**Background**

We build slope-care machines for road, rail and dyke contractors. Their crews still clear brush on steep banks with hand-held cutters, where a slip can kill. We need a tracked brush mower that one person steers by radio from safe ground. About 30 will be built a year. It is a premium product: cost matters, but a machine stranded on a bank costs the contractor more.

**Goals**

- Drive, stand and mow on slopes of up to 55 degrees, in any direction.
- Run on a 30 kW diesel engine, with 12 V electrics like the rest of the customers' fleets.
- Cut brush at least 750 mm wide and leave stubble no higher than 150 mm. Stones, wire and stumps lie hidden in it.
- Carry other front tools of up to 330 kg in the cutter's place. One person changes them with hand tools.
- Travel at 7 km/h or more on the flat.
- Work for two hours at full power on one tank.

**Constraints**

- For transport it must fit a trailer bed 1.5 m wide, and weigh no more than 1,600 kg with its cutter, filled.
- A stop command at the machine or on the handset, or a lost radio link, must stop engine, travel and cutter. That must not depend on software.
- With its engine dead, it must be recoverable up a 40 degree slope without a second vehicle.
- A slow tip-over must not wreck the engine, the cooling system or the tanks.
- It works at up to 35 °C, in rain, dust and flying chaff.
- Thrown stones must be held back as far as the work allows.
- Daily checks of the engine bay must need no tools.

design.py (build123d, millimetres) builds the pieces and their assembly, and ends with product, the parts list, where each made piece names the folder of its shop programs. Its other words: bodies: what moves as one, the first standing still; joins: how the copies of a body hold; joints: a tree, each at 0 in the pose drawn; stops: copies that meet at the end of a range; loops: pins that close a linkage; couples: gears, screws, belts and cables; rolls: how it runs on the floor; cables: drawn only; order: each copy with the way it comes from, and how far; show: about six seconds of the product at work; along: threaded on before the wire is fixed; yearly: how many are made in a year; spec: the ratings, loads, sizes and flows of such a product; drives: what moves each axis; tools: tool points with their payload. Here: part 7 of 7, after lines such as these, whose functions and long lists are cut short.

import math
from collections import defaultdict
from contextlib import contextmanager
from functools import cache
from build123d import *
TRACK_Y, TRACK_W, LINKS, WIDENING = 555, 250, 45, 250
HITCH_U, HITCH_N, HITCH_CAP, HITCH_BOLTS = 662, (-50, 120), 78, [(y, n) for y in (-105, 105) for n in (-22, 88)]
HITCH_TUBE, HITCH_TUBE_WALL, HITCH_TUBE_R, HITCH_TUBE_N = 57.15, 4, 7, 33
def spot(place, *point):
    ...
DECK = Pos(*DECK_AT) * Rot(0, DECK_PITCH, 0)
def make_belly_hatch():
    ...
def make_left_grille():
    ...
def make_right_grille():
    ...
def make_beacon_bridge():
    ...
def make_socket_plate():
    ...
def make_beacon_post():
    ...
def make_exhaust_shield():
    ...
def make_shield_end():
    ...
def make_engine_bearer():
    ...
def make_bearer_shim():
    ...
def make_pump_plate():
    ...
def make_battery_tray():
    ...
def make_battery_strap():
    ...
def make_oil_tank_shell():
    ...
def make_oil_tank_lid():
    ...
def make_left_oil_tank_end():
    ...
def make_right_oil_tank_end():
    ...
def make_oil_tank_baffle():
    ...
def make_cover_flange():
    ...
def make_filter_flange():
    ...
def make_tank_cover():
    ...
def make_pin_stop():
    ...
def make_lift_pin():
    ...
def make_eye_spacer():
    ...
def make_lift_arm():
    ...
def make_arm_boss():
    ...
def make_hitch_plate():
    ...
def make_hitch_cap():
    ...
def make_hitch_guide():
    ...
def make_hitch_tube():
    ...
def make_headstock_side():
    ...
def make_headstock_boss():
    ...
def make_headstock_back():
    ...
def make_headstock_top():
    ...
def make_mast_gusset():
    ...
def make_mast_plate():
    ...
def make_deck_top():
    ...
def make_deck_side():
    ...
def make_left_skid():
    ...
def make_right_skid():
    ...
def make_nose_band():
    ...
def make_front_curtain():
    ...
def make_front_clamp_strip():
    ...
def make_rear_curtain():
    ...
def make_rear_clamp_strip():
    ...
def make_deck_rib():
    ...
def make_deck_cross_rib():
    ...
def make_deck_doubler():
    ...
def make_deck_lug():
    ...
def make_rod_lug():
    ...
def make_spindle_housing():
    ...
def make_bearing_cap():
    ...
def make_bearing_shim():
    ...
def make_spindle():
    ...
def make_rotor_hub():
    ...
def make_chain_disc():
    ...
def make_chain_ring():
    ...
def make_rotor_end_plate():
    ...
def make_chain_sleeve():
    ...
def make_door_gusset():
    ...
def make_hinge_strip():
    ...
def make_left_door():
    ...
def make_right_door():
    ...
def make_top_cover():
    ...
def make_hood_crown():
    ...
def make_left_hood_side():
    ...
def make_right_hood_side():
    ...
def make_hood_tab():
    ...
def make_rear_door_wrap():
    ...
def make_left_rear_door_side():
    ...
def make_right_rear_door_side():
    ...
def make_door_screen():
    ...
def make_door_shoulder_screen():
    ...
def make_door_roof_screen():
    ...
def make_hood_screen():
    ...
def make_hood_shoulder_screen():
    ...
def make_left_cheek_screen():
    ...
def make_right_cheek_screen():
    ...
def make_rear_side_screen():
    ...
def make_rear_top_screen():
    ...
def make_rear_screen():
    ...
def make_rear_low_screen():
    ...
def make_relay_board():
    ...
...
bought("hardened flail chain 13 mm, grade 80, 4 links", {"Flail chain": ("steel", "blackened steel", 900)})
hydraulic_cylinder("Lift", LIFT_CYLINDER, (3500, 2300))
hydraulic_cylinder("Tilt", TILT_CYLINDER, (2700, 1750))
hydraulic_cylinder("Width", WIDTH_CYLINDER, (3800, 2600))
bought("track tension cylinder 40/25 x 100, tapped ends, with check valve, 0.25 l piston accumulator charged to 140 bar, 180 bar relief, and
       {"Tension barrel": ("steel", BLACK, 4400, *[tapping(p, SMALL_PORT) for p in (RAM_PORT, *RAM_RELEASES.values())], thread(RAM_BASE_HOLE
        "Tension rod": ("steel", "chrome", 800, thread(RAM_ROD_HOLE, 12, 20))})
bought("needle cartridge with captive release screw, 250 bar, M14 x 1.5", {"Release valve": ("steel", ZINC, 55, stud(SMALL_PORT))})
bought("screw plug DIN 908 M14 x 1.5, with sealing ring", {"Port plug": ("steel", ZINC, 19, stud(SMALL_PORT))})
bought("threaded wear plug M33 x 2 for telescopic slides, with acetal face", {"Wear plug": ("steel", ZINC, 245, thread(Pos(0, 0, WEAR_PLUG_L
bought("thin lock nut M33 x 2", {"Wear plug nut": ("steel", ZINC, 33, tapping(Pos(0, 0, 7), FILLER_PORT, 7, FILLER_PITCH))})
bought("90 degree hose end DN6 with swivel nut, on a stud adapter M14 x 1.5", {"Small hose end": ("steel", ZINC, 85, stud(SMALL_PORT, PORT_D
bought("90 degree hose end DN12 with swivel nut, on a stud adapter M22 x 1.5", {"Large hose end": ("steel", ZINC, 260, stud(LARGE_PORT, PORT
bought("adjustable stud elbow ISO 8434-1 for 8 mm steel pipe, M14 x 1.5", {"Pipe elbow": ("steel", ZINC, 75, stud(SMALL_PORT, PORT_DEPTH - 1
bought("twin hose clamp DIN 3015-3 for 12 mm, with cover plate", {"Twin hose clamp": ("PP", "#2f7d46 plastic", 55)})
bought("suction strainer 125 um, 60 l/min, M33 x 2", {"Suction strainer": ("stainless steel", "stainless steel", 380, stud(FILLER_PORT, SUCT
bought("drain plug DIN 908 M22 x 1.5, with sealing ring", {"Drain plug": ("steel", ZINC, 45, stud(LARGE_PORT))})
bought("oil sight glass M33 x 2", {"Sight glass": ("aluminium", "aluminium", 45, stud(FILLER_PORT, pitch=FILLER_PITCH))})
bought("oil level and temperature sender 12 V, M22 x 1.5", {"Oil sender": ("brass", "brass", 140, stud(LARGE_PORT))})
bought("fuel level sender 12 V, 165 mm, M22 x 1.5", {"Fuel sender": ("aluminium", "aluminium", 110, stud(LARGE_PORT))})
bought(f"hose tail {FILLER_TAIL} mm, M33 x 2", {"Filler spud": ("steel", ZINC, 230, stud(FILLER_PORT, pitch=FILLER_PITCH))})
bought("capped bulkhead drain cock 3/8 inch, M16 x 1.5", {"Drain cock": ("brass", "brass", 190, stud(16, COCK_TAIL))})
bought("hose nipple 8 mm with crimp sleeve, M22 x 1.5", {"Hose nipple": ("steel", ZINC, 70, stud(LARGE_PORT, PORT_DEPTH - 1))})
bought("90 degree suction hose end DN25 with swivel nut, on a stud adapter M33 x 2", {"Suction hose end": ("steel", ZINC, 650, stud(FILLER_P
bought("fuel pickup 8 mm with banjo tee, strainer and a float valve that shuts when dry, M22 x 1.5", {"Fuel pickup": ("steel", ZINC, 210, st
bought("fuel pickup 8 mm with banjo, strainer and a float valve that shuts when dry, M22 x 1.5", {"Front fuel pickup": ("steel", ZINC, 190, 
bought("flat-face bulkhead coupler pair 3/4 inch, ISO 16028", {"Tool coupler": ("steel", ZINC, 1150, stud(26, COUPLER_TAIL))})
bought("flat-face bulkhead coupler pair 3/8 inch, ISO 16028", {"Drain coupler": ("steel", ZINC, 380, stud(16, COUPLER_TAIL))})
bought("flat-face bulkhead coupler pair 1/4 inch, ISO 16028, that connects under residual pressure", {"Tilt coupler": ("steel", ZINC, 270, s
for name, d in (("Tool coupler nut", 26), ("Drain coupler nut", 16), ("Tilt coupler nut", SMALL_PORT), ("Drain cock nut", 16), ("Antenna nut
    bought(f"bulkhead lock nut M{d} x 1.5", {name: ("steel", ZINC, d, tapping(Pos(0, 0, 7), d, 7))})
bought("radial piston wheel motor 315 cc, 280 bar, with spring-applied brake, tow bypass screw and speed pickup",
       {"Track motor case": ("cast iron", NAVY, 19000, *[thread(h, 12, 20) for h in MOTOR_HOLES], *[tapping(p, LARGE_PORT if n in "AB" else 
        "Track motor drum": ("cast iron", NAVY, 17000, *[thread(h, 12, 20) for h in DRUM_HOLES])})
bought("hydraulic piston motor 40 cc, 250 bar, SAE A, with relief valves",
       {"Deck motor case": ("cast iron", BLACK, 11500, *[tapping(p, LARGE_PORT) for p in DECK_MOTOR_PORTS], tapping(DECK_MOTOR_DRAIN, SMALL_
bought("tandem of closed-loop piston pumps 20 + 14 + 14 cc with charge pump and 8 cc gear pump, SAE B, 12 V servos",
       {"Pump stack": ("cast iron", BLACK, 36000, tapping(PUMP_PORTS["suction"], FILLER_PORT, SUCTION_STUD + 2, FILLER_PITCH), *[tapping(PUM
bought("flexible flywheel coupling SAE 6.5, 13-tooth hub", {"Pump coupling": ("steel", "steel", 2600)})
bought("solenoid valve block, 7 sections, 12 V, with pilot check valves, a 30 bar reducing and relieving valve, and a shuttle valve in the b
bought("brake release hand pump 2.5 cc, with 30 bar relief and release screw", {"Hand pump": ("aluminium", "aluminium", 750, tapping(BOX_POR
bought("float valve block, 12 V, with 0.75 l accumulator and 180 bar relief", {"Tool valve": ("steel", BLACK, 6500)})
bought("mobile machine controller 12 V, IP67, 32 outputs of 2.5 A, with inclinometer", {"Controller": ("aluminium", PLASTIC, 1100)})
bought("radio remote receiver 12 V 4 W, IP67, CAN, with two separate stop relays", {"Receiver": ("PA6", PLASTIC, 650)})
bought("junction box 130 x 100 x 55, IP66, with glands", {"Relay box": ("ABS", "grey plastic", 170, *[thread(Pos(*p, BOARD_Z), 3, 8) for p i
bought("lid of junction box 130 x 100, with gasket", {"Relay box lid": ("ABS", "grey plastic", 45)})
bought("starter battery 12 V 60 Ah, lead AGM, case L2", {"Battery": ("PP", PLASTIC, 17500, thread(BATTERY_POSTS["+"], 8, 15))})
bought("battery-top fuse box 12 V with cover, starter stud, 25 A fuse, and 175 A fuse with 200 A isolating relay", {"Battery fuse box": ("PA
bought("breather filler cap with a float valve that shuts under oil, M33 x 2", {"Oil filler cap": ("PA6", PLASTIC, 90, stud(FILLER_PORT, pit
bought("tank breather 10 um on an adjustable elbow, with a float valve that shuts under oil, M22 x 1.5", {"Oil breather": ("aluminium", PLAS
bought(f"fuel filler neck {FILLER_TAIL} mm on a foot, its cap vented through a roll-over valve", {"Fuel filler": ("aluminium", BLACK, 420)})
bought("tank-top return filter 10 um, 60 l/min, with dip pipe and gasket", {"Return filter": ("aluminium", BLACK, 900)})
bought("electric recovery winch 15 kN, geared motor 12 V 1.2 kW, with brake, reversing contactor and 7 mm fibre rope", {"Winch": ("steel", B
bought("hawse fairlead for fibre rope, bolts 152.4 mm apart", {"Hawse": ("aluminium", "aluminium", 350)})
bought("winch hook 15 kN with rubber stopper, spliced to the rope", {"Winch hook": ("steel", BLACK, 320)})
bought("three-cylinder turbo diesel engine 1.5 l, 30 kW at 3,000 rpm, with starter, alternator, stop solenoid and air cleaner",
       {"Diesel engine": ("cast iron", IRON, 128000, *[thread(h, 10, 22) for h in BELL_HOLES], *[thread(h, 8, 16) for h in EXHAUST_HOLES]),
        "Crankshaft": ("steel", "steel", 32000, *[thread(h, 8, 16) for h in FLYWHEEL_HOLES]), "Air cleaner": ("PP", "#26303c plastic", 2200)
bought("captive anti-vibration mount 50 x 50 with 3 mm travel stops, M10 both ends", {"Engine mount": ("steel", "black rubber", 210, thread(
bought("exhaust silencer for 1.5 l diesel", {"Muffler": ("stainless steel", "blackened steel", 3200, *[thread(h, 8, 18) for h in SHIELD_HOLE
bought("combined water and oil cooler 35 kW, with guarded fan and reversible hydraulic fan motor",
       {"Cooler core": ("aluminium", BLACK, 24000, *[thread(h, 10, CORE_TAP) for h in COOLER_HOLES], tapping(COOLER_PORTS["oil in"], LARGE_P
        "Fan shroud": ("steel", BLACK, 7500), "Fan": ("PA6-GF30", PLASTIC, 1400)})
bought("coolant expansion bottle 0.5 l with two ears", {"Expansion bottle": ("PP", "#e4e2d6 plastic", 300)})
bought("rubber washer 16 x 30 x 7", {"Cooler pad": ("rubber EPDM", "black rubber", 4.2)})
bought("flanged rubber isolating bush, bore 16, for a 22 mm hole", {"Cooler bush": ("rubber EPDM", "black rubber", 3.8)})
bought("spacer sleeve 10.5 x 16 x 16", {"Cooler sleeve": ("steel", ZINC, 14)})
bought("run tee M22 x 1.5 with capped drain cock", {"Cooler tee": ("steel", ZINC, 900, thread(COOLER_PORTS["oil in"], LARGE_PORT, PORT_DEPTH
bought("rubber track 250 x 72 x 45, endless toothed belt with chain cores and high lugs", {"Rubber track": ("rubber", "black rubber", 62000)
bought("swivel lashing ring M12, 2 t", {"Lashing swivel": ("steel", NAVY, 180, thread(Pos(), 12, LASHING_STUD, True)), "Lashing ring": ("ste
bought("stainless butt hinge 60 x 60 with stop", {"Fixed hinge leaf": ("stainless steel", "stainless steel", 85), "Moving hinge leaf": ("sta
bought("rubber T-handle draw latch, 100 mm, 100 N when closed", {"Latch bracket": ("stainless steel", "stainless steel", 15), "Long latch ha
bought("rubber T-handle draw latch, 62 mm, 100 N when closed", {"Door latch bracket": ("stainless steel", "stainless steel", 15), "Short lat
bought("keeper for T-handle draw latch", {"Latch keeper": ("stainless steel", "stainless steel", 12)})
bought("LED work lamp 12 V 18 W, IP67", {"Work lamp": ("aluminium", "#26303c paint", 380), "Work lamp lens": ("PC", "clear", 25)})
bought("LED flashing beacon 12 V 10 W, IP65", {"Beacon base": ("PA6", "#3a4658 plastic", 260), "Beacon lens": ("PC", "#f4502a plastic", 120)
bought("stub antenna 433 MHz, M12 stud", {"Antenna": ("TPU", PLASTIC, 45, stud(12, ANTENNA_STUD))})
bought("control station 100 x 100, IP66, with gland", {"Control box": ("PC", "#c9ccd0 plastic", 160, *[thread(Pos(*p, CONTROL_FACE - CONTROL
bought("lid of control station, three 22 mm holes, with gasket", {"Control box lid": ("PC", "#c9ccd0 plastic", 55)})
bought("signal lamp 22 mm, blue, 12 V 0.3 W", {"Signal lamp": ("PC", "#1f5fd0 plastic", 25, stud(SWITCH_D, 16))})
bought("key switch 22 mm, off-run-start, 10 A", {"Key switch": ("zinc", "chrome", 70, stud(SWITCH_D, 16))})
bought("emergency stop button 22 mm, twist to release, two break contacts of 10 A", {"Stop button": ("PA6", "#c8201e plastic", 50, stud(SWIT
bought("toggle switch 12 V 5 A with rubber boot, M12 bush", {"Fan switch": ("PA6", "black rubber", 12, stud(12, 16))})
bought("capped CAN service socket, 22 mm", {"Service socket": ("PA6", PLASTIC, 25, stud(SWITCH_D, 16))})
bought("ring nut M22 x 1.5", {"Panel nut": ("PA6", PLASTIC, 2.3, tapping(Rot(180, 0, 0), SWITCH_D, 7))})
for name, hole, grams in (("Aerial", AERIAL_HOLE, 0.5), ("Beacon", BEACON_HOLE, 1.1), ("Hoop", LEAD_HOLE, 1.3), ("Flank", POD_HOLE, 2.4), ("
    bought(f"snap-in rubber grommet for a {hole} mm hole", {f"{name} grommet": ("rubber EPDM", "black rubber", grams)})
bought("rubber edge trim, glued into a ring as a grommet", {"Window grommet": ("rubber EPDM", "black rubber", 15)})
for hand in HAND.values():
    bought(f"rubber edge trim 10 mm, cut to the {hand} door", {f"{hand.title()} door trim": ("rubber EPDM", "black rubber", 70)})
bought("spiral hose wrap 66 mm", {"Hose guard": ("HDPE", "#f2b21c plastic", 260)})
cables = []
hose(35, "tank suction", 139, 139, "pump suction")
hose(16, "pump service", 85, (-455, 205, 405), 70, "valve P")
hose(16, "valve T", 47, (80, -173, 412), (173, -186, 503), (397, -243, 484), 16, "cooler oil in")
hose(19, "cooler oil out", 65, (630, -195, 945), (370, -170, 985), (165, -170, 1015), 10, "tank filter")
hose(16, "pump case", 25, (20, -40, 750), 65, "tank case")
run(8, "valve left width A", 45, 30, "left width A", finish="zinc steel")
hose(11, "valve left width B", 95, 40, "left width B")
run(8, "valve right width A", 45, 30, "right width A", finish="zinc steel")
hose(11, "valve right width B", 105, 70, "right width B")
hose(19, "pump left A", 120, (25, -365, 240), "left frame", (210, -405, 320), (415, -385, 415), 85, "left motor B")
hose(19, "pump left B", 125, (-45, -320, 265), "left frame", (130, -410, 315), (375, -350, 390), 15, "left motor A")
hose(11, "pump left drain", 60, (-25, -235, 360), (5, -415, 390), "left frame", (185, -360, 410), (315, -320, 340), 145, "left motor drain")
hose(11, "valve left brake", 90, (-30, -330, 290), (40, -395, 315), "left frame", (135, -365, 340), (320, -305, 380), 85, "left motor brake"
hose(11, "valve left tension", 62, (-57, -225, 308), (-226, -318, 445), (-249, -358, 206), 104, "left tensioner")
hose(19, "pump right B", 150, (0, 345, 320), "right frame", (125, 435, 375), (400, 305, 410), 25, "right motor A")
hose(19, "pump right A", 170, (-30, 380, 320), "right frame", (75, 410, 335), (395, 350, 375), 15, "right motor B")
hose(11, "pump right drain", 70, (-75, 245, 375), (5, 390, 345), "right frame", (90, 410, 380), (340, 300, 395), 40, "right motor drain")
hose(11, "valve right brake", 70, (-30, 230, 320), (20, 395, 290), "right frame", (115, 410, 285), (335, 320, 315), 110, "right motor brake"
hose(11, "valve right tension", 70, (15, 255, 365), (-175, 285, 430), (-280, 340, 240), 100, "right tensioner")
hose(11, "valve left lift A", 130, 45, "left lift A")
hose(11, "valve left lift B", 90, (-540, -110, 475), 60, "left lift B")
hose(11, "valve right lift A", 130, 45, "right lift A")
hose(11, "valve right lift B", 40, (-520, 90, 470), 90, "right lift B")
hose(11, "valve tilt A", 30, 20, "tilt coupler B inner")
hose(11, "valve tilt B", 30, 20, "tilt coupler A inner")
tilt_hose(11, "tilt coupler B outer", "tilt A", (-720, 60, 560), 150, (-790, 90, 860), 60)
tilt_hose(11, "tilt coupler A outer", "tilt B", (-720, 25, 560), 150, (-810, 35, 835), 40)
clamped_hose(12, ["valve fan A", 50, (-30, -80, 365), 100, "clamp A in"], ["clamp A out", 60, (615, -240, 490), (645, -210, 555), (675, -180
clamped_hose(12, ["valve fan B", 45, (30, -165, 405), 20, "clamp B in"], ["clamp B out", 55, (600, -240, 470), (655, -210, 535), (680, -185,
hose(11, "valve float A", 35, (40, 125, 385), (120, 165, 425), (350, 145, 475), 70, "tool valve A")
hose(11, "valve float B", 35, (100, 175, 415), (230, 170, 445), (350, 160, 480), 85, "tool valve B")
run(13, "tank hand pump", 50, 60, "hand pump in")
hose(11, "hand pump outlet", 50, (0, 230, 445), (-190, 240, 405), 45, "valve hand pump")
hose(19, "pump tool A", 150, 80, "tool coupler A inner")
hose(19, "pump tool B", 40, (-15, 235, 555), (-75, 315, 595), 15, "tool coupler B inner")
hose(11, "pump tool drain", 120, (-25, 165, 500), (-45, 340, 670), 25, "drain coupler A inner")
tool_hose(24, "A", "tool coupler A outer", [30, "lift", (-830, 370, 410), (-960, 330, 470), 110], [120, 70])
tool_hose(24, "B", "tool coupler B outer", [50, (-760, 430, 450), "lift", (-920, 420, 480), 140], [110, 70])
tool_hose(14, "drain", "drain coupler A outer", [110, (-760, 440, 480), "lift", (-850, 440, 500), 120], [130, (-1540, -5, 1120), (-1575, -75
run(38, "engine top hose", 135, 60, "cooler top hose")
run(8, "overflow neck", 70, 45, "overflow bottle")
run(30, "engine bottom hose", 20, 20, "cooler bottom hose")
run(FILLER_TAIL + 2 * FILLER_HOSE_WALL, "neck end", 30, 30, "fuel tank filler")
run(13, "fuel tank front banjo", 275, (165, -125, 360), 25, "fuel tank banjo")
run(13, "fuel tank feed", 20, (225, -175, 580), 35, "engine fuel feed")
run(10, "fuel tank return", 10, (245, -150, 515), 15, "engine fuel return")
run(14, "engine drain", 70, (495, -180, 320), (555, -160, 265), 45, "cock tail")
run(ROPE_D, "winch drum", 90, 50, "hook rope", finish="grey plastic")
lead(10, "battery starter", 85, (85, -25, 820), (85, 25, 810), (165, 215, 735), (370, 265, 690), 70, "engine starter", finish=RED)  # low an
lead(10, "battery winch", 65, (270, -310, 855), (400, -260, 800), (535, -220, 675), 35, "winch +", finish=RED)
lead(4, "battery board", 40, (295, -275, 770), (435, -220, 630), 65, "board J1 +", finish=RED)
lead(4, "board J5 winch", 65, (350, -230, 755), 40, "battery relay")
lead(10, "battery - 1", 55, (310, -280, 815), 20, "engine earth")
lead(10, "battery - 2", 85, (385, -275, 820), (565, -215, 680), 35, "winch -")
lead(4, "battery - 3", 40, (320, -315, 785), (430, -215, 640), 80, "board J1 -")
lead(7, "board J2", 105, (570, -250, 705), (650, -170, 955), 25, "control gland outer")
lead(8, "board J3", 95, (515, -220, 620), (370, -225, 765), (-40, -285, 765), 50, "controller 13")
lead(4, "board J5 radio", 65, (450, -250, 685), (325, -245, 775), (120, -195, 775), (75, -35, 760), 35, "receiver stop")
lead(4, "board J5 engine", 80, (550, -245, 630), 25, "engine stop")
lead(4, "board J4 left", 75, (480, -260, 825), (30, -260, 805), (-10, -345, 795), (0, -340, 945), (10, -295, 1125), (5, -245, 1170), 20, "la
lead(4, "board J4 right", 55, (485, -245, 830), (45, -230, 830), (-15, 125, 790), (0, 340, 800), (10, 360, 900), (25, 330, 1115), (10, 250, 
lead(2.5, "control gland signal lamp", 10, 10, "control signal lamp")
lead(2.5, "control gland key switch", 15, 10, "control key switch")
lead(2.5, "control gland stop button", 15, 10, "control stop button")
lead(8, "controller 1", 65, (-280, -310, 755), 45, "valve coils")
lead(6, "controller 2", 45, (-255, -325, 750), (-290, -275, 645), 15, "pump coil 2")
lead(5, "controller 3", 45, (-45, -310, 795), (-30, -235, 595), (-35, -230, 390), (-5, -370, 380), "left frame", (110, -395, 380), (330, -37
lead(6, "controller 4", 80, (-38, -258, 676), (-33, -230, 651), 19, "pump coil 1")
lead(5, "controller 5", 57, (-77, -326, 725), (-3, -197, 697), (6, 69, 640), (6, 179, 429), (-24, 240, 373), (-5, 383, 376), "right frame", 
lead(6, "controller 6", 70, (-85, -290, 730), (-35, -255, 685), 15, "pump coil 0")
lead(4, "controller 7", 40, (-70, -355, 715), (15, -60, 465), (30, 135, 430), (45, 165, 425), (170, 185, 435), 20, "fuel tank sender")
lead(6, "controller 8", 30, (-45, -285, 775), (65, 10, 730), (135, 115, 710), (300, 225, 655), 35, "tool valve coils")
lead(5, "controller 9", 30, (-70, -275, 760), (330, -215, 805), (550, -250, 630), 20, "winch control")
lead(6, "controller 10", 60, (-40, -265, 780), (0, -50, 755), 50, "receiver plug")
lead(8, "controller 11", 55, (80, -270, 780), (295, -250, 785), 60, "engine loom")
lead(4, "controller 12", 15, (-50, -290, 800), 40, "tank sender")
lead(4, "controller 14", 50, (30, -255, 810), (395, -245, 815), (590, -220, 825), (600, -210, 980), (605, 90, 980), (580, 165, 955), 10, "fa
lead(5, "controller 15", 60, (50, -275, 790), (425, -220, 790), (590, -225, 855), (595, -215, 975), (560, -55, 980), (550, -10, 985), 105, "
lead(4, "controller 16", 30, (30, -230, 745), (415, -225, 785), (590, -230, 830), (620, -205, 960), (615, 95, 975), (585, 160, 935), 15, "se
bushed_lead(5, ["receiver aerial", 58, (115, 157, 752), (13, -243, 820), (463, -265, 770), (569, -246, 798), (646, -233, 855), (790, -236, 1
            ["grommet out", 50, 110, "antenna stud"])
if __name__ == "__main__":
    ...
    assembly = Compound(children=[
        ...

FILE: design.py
        *[place * make_drain_plug() for place in places["Drain plug"]],  # Drain plug
        *[place * make_service_valve_block() for place in places["Service valve block"]],  # Service valve block
        *[place * make_bolt(8, 20) for place in places["Bolt M8x20"]],  # Bolt M8x20
        *[place * make_winch() for place in places["Winch"]],  # Winch
        *[place * make_winch_drum() for place in places["Winch drum"]],  # Winch drum
        *[place * make_bolt(10, 20) for place in places["Bolt M10x20"]],  # Bolt M10x20
        *[place * make_hawse() for place in places["Hawse"]],  # Hawse
        *[place * make_cap_screw(10, 20) for place in places["Cap screw M10x20"]],  # Cap screw M10x20
        *[place * make_winch_hook() for place in places["Winch hook"]],  # Winch hook
        *[place * make_drain_cock() for place in places["Drain cock"]],  # Drain cock
        *[place * make_drain_cock_nut() for place in places["Drain cock nut"]],  # Drain cock nut
        *[place * make_twin_hose_clamp() for place in places["Twin hose clamp"]],  # Twin hose clamp
        *[place * make_bolt(8, 35) for place in places["Bolt M8x35"]],  # Bolt M8x35
        *[place * make_diesel_engine() for place in places["Diesel engine"]],  # Diesel engine
        *[place * make_crankshaft() for place in places["Crankshaft"]],  # Crankshaft
        *[place * make_air_cleaner() for place in places["Air cleaner"]],  # Air cleaner
        *[place * make_engine_mount() for place in places["Engine mount"]],  # Engine mount
        *[place * make_engine_bearer() for place in places["Engine bearer"]],  # Engine bearer
        *[place * make_bolt(10, 16) for place in places["Bolt M10x16"]],  # Bolt M10x16
        *[place * make_pump_coupling() for place in places["Pump coupling"]],  # Pump coupling
        *[place * make_cap_screw(8, 20) for place in places["Cap screw M8x20"]],  # Cap screw M8x20
        *[place * make_pump_plate() for place in places["Pump plate"]],  # Pump plate
        *[place * make_bolt(10, 25) for place in places["Bolt M10x25"]],  # Bolt M10x25
        *[place * make_bearer_shim() for place in places["Bearer shim"]],  # Bearer shim
        *[place * make_bolt(12, 30) for place in places["Bolt M12x30"]],  # Bolt M12x30
        *[place * make_pump_stack() for place in places["Pump stack"]],  # Pump stack
        *[place * make_pump_shaft() for place in places["Pump shaft"]],  # Pump shaft
        *[place * make_oil_tank_shell() for place in places["Oil tank shell"]],  # Oil tank shell
        *[place * make_oil_tank_lid() for place in places["Oil tank lid"]],  # Oil tank lid
        *[place * make_oil_tank_baffle() for place in places["Oil tank baffle"]],  # Oil tank baffle
        *[place * make_left_oil_tank_end() for place in places["Left oil tank end"]],  # Left oil tank end
        *[place * make_right_oil_tank_end() for place in places["Right oil tank end"]],  # Right oil tank end
        *[place * make_cover_flange() for place in places["Cover flange"]],  # Cover flange
        *[place * make_filter_flange() for place in places["Filter flange"]],  # Filter flange
        *[place * make_suction_strainer() for place in places["Suction strainer"]],  # Suction strainer
        *[place * make_tank_cover() for place in places["Tank cover"]],  # Tank cover
        *[place * make_bolt(6, 12) for place in places["Bolt M6x12"]],  # Bolt M6x12
        *[place * make_oil_filler_cap() for place in places["Oil filler cap"]],  # Oil filler cap
        *[place * make_oil_breather() for place in places["Oil breather"]],  # Oil breather
        *[place * make_sight_glass() for place in places["Sight glass"]],  # Sight glass
        *[place * make_oil_sender() for place in places["Oil sender"]],  # Oil sender
        *[place * make_return_filter() for place in places["Return filter"]],  # Return filter
        *[place * make_suction_hose_end() for place in places["Suction hose end"]],  # Suction hose end
        *[place * make_belly_hatch() for place in places["Belly hatch"]],  # Belly hatch
        *[place * make_countersunk_screw(8, 16) for place in places["Countersunk screw M8x16"]],  # Countersunk screw M8x16
        *[place * make_muffler() for place in places["Muffler"]],  # Muffler
        *[place * make_exhaust_shield() for place in places["Exhaust shield"]],  # Exhaust shield
        *[place * make_shield_end() for place in places["Shield end"]],  # Shield end
        *[place * make_bolt(8, 12) for place in places["Bolt M8x12"]],  # Bolt M8x12
        *[place * make_cooler_core() for place in places["Cooler core"]],  # Cooler core
        *[place * make_fan_shroud() for place in places["Fan shroud"]],  # Fan shroud
        *[place * make_fan() for place in places["Fan"]],  # Fan
        *[place * make_expansion_bottle() for place in places["Expansion bottle"]],  # Expansion bottle
        *[place * make_cooler_pad() for place in places["Cooler pad"]],  # Cooler pad
        *[place * make_cooler_bush() for place in places["Cooler bush"]],  # Cooler bush
        *[place * make_cooler_sleeve() for place in places["Cooler sleeve"]],  # Cooler sleeve
        *[place * make_cap_screw(10, 40) for place in places["Cap screw M10x40"]],  # Cap screw M10x40
        *[place * make_washer(10) for place in places["Washer M10"]],  # Washer M10
        *[place * make_cooler_tee() for place in places["Cooler tee"]],  # Cooler tee
        *[place * make_battery_tray() for place in places["Battery tray"]],  # Battery tray
        *[place * make_battery() for place in places["Battery"]],  # Battery
        *[place * make_battery_strap() for place in places["Battery strap"]],  # Battery strap
        *[place * make_bolt(8, 16) for place in places["Bolt M8x16"]],  # Bolt M8x16
        *[place * make_fuel_filler() for place in places["Fuel filler"]],  # Fuel filler
        *[place * make_bolt(6, 16) for place in places["Bolt M6x16"]],  # Bolt M6x16
        *[place * make_battery_fuse_box() for place in places["Battery fuse box"]],  # Battery fuse box
        *[place * make_controller() for place in places["Controller"]],  # Controller
        *[place * make_tool_valve() for place in places["Tool valve"]],  # Tool valve
        *[place * make_receiver() for place in places["Receiver"]],  # Receiver
        *[place * make_hand_pump() for place in places["Hand pump"]],  # Hand pump
        *[place * make_relay_box() for place in places["Relay box"]],  # Relay box
        *[place * make_relay_board() for place in places["Relay board"]],  # Relay board
        *[place * make_cap_screw(3, 8) for place in places["Cap screw M3x8"]],  # Cap screw M3x8
        *[place * make_relay_box_lid() for place in places["Relay box lid"]],  # Relay box lid
        *[place * make_cap_screw(4, 12) for place in places["Cap screw M4x12"]],  # Cap screw M4x12
        *[place * make_left_grille() for place in places["Left grille"]],  # Left grille
        *[place * make_right_grille() for place in places["Right grille"]],  # Right grille
        *[place * make_clinch_stud() for place in places["Clinch stud"]],  # Clinch stud
        *[place * make_control_box() for place in places["Control box"]],  # Control box
        *[place * make_nut(5) for place in places["Nut M5"]],  # Nut M5
        *[place * make_control_box_lid() for place in places["Control box lid"]],  # Control box lid
        *[place * make_signal_lamp() for place in places["Signal lamp"]],  # Signal lamp
        *[place * make_key_switch() for place in places["Key switch"]],  # Key switch
        *[place * make_stop_button() for place in places["Stop button"]],  # Stop button
        *[place * make_panel_nut() for place in places["Panel nut"]],  # Panel nut
        *[place * make_cap_screw(4, 16) for place in places["Cap screw M4x16"]],  # Cap screw M4x16
        *[place * make_washer(8) for place in places["Washer M8"]],  # Washer M8
        *[place * make_beacon_bridge() for place in places["Beacon bridge"]],  # Beacon bridge
        *[place * make_beacon_post() for place in places["Beacon post"]],  # Beacon post
        *[place * make_socket_plate() for place in places["Socket plate"]],  # Socket plate
        *[place * make_beacon_grommet() for place in places["Beacon grommet"]],  # Beacon grommet
        *[place * make_fan_switch() for place in places["Fan switch"]],  # Fan switch
        *[place * make_fan_switch_nut() for place in places["Fan switch nut"]],  # Fan switch nut
        *[place * make_service_socket() for place in places["Service socket"]],  # Service socket
        *[place * make_cap_screw(8, 25) for place in places["Cap screw M8x25"]],  # Cap screw M8x25
        *[place * make_top_cover() for place in places["Top cover"]],  # Top cover
        *[place * make_beacon_base() for place in places["Beacon base"]],  # Beacon base
        *[place * make_beacon_lens() for place in places["Beacon lens"]],  # Beacon lens
        *[place * make_work_lamp() for place in places["Work lamp"]],  # Work lamp
        *[place * make_work_lamp_lens() for place in places["Work lamp lens"]],  # Work lamp lens
        *[place * make_hitch_plate() for place in places["Hitch plate"]],  # Hitch plate
        *[place * make_hitch_tube() for place in places["Hitch tube"]],  # Hitch tube
        *[place * make_lift_arm() for place in places["Lift arm"]],  # Lift arm
        *[place * make_arm_boss() for place in places["Arm boss"]],  # Arm boss
        *[place * make_hitch_cap() for place in places["Hitch cap"]],  # Hitch cap
        *[place * make_hitch_guide() for place in places["Hitch guide"]],  # Hitch guide
        *[place * make_lift_barrel() for place in places["Lift barrel"]],  # Lift barrel
        *[place * make_lift_rod() for place in places["Lift rod"]],  # Lift rod
        *[place * make_eye_spacer() for place in places["Eye spacer"]],  # Eye spacer
        *[place * make_lift_pin() for place in places["Lift pin"]],  # Lift pin
        *[place * make_tool_coupler() for place in places["Tool coupler"]],  # Tool coupler
        *[place * make_tool_coupler_nut() for place in places["Tool coupler nut"]],  # Tool coupler nut
        *[place * make_drain_coupler() for place in places["Drain coupler"]],  # Drain coupler
        *[place * make_drain_coupler_nut() for place in places["Drain coupler nut"]],  # Drain coupler nut
        *[place * make_tilt_coupler() for place in places["Tilt coupler"]],  # Tilt coupler
        *[place * make_tilt_coupler_nut() for place in places["Tilt coupler nut"]],  # Tilt coupler nut
        *[place * make_rear_door_wrap() for place in places["Rear door wrap"]],  # Rear door wrap
        *[place * make_left_rear_door_side() for place in places["Left rear door side"]],  # Left rear door side
        *[place * make_right_rear_door_side() for place in places["Right rear door side"]],  # Right rear door side
        *[place * make_clinch_nut() for place in places["Clinch nut"]],  # Clinch nut
        *[place * make_rear_side_screen() for place in places["Rear side screen"]],  # Rear side screen
        *[place * make_rear_top_screen() for place in places["Rear top screen"]],  # Rear top screen
        *[place * make_rear_screen() for place in places["Rear screen"]],  # Rear screen
        *[place * make_rear_low_screen() for place in places["Rear low screen"]],  # Rear low screen
        *[place * make_antenna() for place in places["Antenna"]],  # Antenna
        *[place * make_antenna_nut() for place in places["Antenna nut"]],  # Antenna nut
        *[place * make_aerial_grommet() for place in places["Aerial grommet"]],  # Aerial grommet
        *[place * make_fixed_hinge_leaf() for place in places["Fixed hinge leaf"]],  # Fixed hinge leaf
        *[place * make_moving_hinge_leaf() for place in places["Moving hinge leaf"]],  # Moving hinge leaf
        *[place * make_countersunk_screw(5, 10) for place in places["Countersunk screw M5x10"]],  # Countersunk screw M5x10
        *[place * make_latch_keeper() for place in places["Latch keeper"]],  # Latch keeper
        *[place * make_bolt(5, 8) for place in places["Bolt M5x8"]],  # Bolt M5x8
        *[place * make_latch_bracket() for place in places["Latch bracket"]],  # Latch bracket
        *[place * make_long_latch_handle() for place in places["Long latch handle"]],  # Long latch handle
        *[place * make_hood_crown() for place in places["Hood crown"]],  # Hood crown
        *[place * make_left_hood_side() for place in places["Left hood side"]],  # Left hood side
        *[place * make_right_hood_side() for place in places["Right hood side"]],  # Right hood side
        *[place * make_hood_tab() for place in places["Hood tab"]],  # Hood tab
        *[place * make_hood_screen() for place in places["Hood screen"]],  # Hood screen
        *[place * make_hood_shoulder_screen() for place in places["Hood shoulder screen"]],  # Hood shoulder screen
        *[place * make_left_cheek_screen() for place in places["Left cheek screen"]],  # Left cheek screen
        *[place * make_right_cheek_screen() for place in places["Right cheek screen"]],  # Right cheek screen
        *[place * make_left_door() for place in places["Left door"]],  # Left door
        *[place * make_door_gusset() for place in places["Door gusset"]],  # Door gusset
        *[place * make_hinge_strip() for place in places["Hinge strip"]],  # Hinge strip
        *[place * make_door_screen() for place in places["Door screen"]],  # Door screen
        *[place * make_door_shoulder_screen() for place in places["Door shoulder screen"]],  # Door shoulder screen
        *[place * make_door_roof_screen() for place in places["Door roof screen"]],  # Door roof screen
        *[place * make_countersunk_screw(5, 12) for place in places["Countersunk screw M5x12"]],  # Countersunk screw M5x12
        *[place * make_door_latch_bracket() for place in places["Door latch bracket"]],  # Door latch bracket
        *[place * make_short_latch_handle() for place in places["Short latch handle"]],  # Short latch handle
        *[place * make_right_door() for place in places["Right door"]],  # Right door
        *[place * make_left_door_trim() for place in places["Left door trim"]],  # Left door trim
        *[place * make_right_door_trim() for place in places["Right door trim"]],  # Right door trim
        *[place * make_headstock_back() for place in places["Headstock back"]],  # Headstock back
        *[place * make_headstock_top() for place in places["Headstock top"]],  # Headstock top
        *[place * make_mast_gusset() for place in places["Mast gusset"]],  # Mast gusset
        *[place * make_mast_plate() for place in places["Mast plate"]],  # Mast plate
        *[place * make_pin_stop() for place in places["Deck pin stop"]],  # Deck pin stop
        *[place * make_headstock_side() for place in places["Headstock side"]],  # Headstock side
        *[place * make_headstock_boss() for place in places["Headstock boss"]],  # Headstock boss
        *[place * make_bolt(16, 45) for place in places["Bolt M16x45"]],  # Bolt M16x45
        *[place * make_nut(16) for place in places["Nut M16"]],  # Nut M16
        *[place * make_deck_top() for place in places["Deck top"]],  # Deck top
        *[place * make_deck_side() for place in places["Deck side"]],  # Deck side
        *[place * make_left_skid() for place in places["Left skid"]],  # Left skid
        *[place * make_right_skid() for place in places["Right skid"]],  # Right skid
        *[place * make_nose_band() for place in places["Nose band"]],  # Nose band
        *[place * make_deck_rib() for place in places["Deck rib"]],  # Deck rib
        *[place * make_deck_cross_rib() for place in places["Deck cross rib"]],  # Deck cross rib
        *[place * make_deck_doubler() for place in places["Deck doubler"]],  # Deck doubler
        *[place * make_deck_lug() for place in places["Deck lug"]],  # Deck lug
        *[place * make_rod_lug() for place in places["Rod lug"]],  # Rod lug
        *[place * make_front_curtain() for place in places["Front curtain"]],  # Front curtain
        *[place * make_front_clamp_strip() for place in places["Front clamp strip"]],  # Front clamp strip
        *[place * make_bolt(8, 30) for place in places["Bolt M8x30"]],  # Bolt M8x30
        *[place * make_nut(8) for place in places["Nut M8"]],  # Nut M8
        *[place * make_rear_curtain() for place in places["Rear curtain"]],  # Rear curtain
        *[place * make_rear_clamp_strip() for place in places["Rear clamp strip"]],  # Rear clamp strip
        *[place * make_spindle_housing() for place in places["Spindle housing"]],  # Spindle housing
        *[place * make_spindle_seal() for place in places["Spindle seal"]],  # Spindle seal
        *[place * make_taper_bearing_cup() for place in places["Taper bearing cup"]],  # Taper bearing cup
        *[place * make_taper_bearing_cone() for place in places["Taper bearing cone"]],  # Taper bearing cone
        *[place * make_spindle() for place in places["Spindle"]],  # Spindle
        *[place * make_bearing_shim() for place in places["Bearing shim"]],  # Bearing shim
        *[place * make_bearing_cap() for place in places["Bearing cap"]],  # Bearing cap
        *[place * make_deck_motor_case() for place in places["Deck motor case"]],  # Deck motor case
        *[place * make_deck_motor_shaft() for place in places["Deck motor shaft"]],  # Deck motor shaft
        *[place * make_cap_screw(12, 45) for place in places["Cap screw M12x45"]],  # Cap screw M12x45
        *[place * make_rotor_key() for place in places["Rotor key"]],  # Rotor key
        *[place * make_rotor_hub() for place in places["Rotor hub"]],  # Rotor hub
        *[place * make_chain_disc() for place in places["Chain disc"]],  # Chain disc
        *[place * make_chain_sleeve() for place in places["Chain sleeve"]],  # Chain sleeve
        *[place * make_flail_chain() for place in places["Flail chain"]],  # Flail chain
        *[place * make_chain_ring() for place in places["Chain ring"]],  # Chain ring
        *[place * make_bolt(16, 55) for place in places["Bolt M16x55"]],  # Bolt M16x55
        *[place * make_rotor_end_plate() for place in places["Rotor end plate"]],  # Rotor end plate
        *[place * make_washer(16) for place in places["Washer M16"]],  # Washer M16
        *[place * make_bolt(16, 40) for place in places["Bolt M16x40"]],  # Bolt M16x40
        *[place * make_tilt_barrel() for place in places["Tilt barrel"]],  # Tilt barrel
        *[place * make_tilt_rod() for place in places["Tilt rod"]],  # Tilt rod
        *[place * make_hose_guard() for place in places["Hose guard"]],  # Hose guard
    ])

product = {
    "name": "Radio-controlled tracked brush mower",
    "yearly": 30,

    "pieces": pieces,
    "bodies": bodies,
    "joins": joins,
    "joints": joints,
    "stops": stops,
    "loops": loops,
    "couples": couples,
    "drives": drives,
    "tools": [{"on": "Hitch plate-1", "at": list(spot(DECK, HITCH_U, 0, HITCH_TUBE_N)), "payload_kg": 330}],
    "rolls": {"along": [-1, 0, 0], "wheels": wheels, "driven_by": "left track"},
    # Oil, 50 l in a baffled tank: it feeds the charge and gear pumps through a strainer and the DN25 suction hose. Three closed loops run from the pump stack:
    #   left track, right track, and the deck's motor through the couplers; each motor's case drains back through the pump's case. The gear pump (24 l/min,
    #   relief 180 bar) feeds the service valve block (lift, tilt, left width, right width, fan, brakes, tension at 30 bar), whose return passes the cooler and the filter.
    #   The tool valve hangs on that block's lift section by two lines, and lets the deck float. The tilt lines have couplers too, so five couplers free the tool.
    #   Each tensioner has an accumulator, a relief and a release valve of its own. The last two open into its feed hose: that is open to the tank while the tension
    #     section is off, and is relieved above 30 bar while it is on. To slacken a track, take off the front frame cover and open the release valve.
    #   With the engine dead, the hand pump draws from the tank and opens both brakes through the block's shuttle valve; with the bypass screws of both track motors open,
    #     the machine rolls, and the winch pulls it up 45 degrees with 11.6 kN of its 14.
    #   The tank breathes by its filler cap and by a breather in each end wall. Each shuts under oil, and one at least has air at 55 degrees in any direction.
    # Fuel, 22 l: two pickups in opposite corners of the tank feed one line, and each shuts while it lies dry.
    # Electrics, 12 V, earth on the engine block. Source: 60 Ah battery; the engine's 55 A alternator charges it through the starter cable.
    #   Fuse box on the + post: the starter (25 mm2, 180 A while cranking) on its stud, the winch (25 mm2, 150 A) through 175 A and an isolating relay,
    #     and board J1 (4 mm2, 17.6 A at most) through 25 A. On the board, F1 (5 A) feeds the key switch, which closes the main relay K1; all other rails lie behind K1.
    #   Board J2: key switch, stop button and signal lamp. Board J5: the receiver's two stop contacts, the engine's stop solenoid, the winch's isolating relay.
    #   The stop relays K2 and K3 (30 A, like K1) lie in series behind K1, and break 12.6 A at most. The coil of each lies in series with its own contact of the stop button
    #     and its own stop contact of the receiver. The key's start position closes them, and they then hold themselves. The stop button, the radio's stop or a lost link
    #     opens both, with no software between, and they stay open until the next start: the engine stops, the pumps centre, the track brakes close by their springs,
    #     the pilot checks hold the cylinders and the winch is cut off. The key does the same by K1.
    #   Board J6 gives the controller the key's start, the stop button, and a loop through the break contacts of K2 and K3: unless both have dropped when the key is turned on,
    #     it works neither the starter nor a coil.
    #   COILS (F3, 20 A, behind K3): the controller's output stages by J3 (2.5 mm2): three servos of 1.2 A, and brake release, fan and float of 1.5 A each,
    #     8.1 A in plain mowing and 11.1 A with lift, tilt and tension in the place of float.
    #   ENGINE (F5, 5 A, behind K3): stop solenoid and isolating relay by J5, 1.5 A. A diode lies across COILS, and one across ENGINE.
    #   SYS (F2, 7.5 A, behind K1): controller, receiver, beacon and senders by J6, 1.7 A. Board J4 (F4, 5 A, from SYS): two work lamps, 3 A.
    #   Controller, 26 of its 32 outputs. 1: service valve block, 1.5 A a coil. 2, 4, 6: servos of the left track, right track and tool pumps, 1.2 A each.
    #     3, 5: the track motors' speed pickups. 7: fuel sender. 8: tool valve. 9: the winch's reversing contactor. 10: receiver, by CAN. 11: engine and its start relay. 12: oil sender.
    #     13: board J3 and J6. 14: fan switch. 15: beacon. 16: service socket.
    "cables": cables,
    "order": order,
    "show": [
        {"move": {"left width": WIDENING, "right width": WIDENING, "engine": 720, "fan": 720}, "seconds": 1.5},
        {"move": {"lift": -20, "tilt": -6, "rotor": 360}, "seconds": 1.5},
        {"light": True, "seconds": 0.3},
        {"move": {"left track": 360, "right track": 360, "rotor": 2520, "engine": 2880, "fan": 2880}, "seconds": 2.5, "steady": True},
        {"move": {"lift": 0, "tilt": 0}, "seconds": 1},
    ],
    "spec": {"grams": 1450000, "volts": 12},  # mass: an estimate with oil, fuel and hoses, 1,200 kg for the carrier and 250 kg for the deck
}
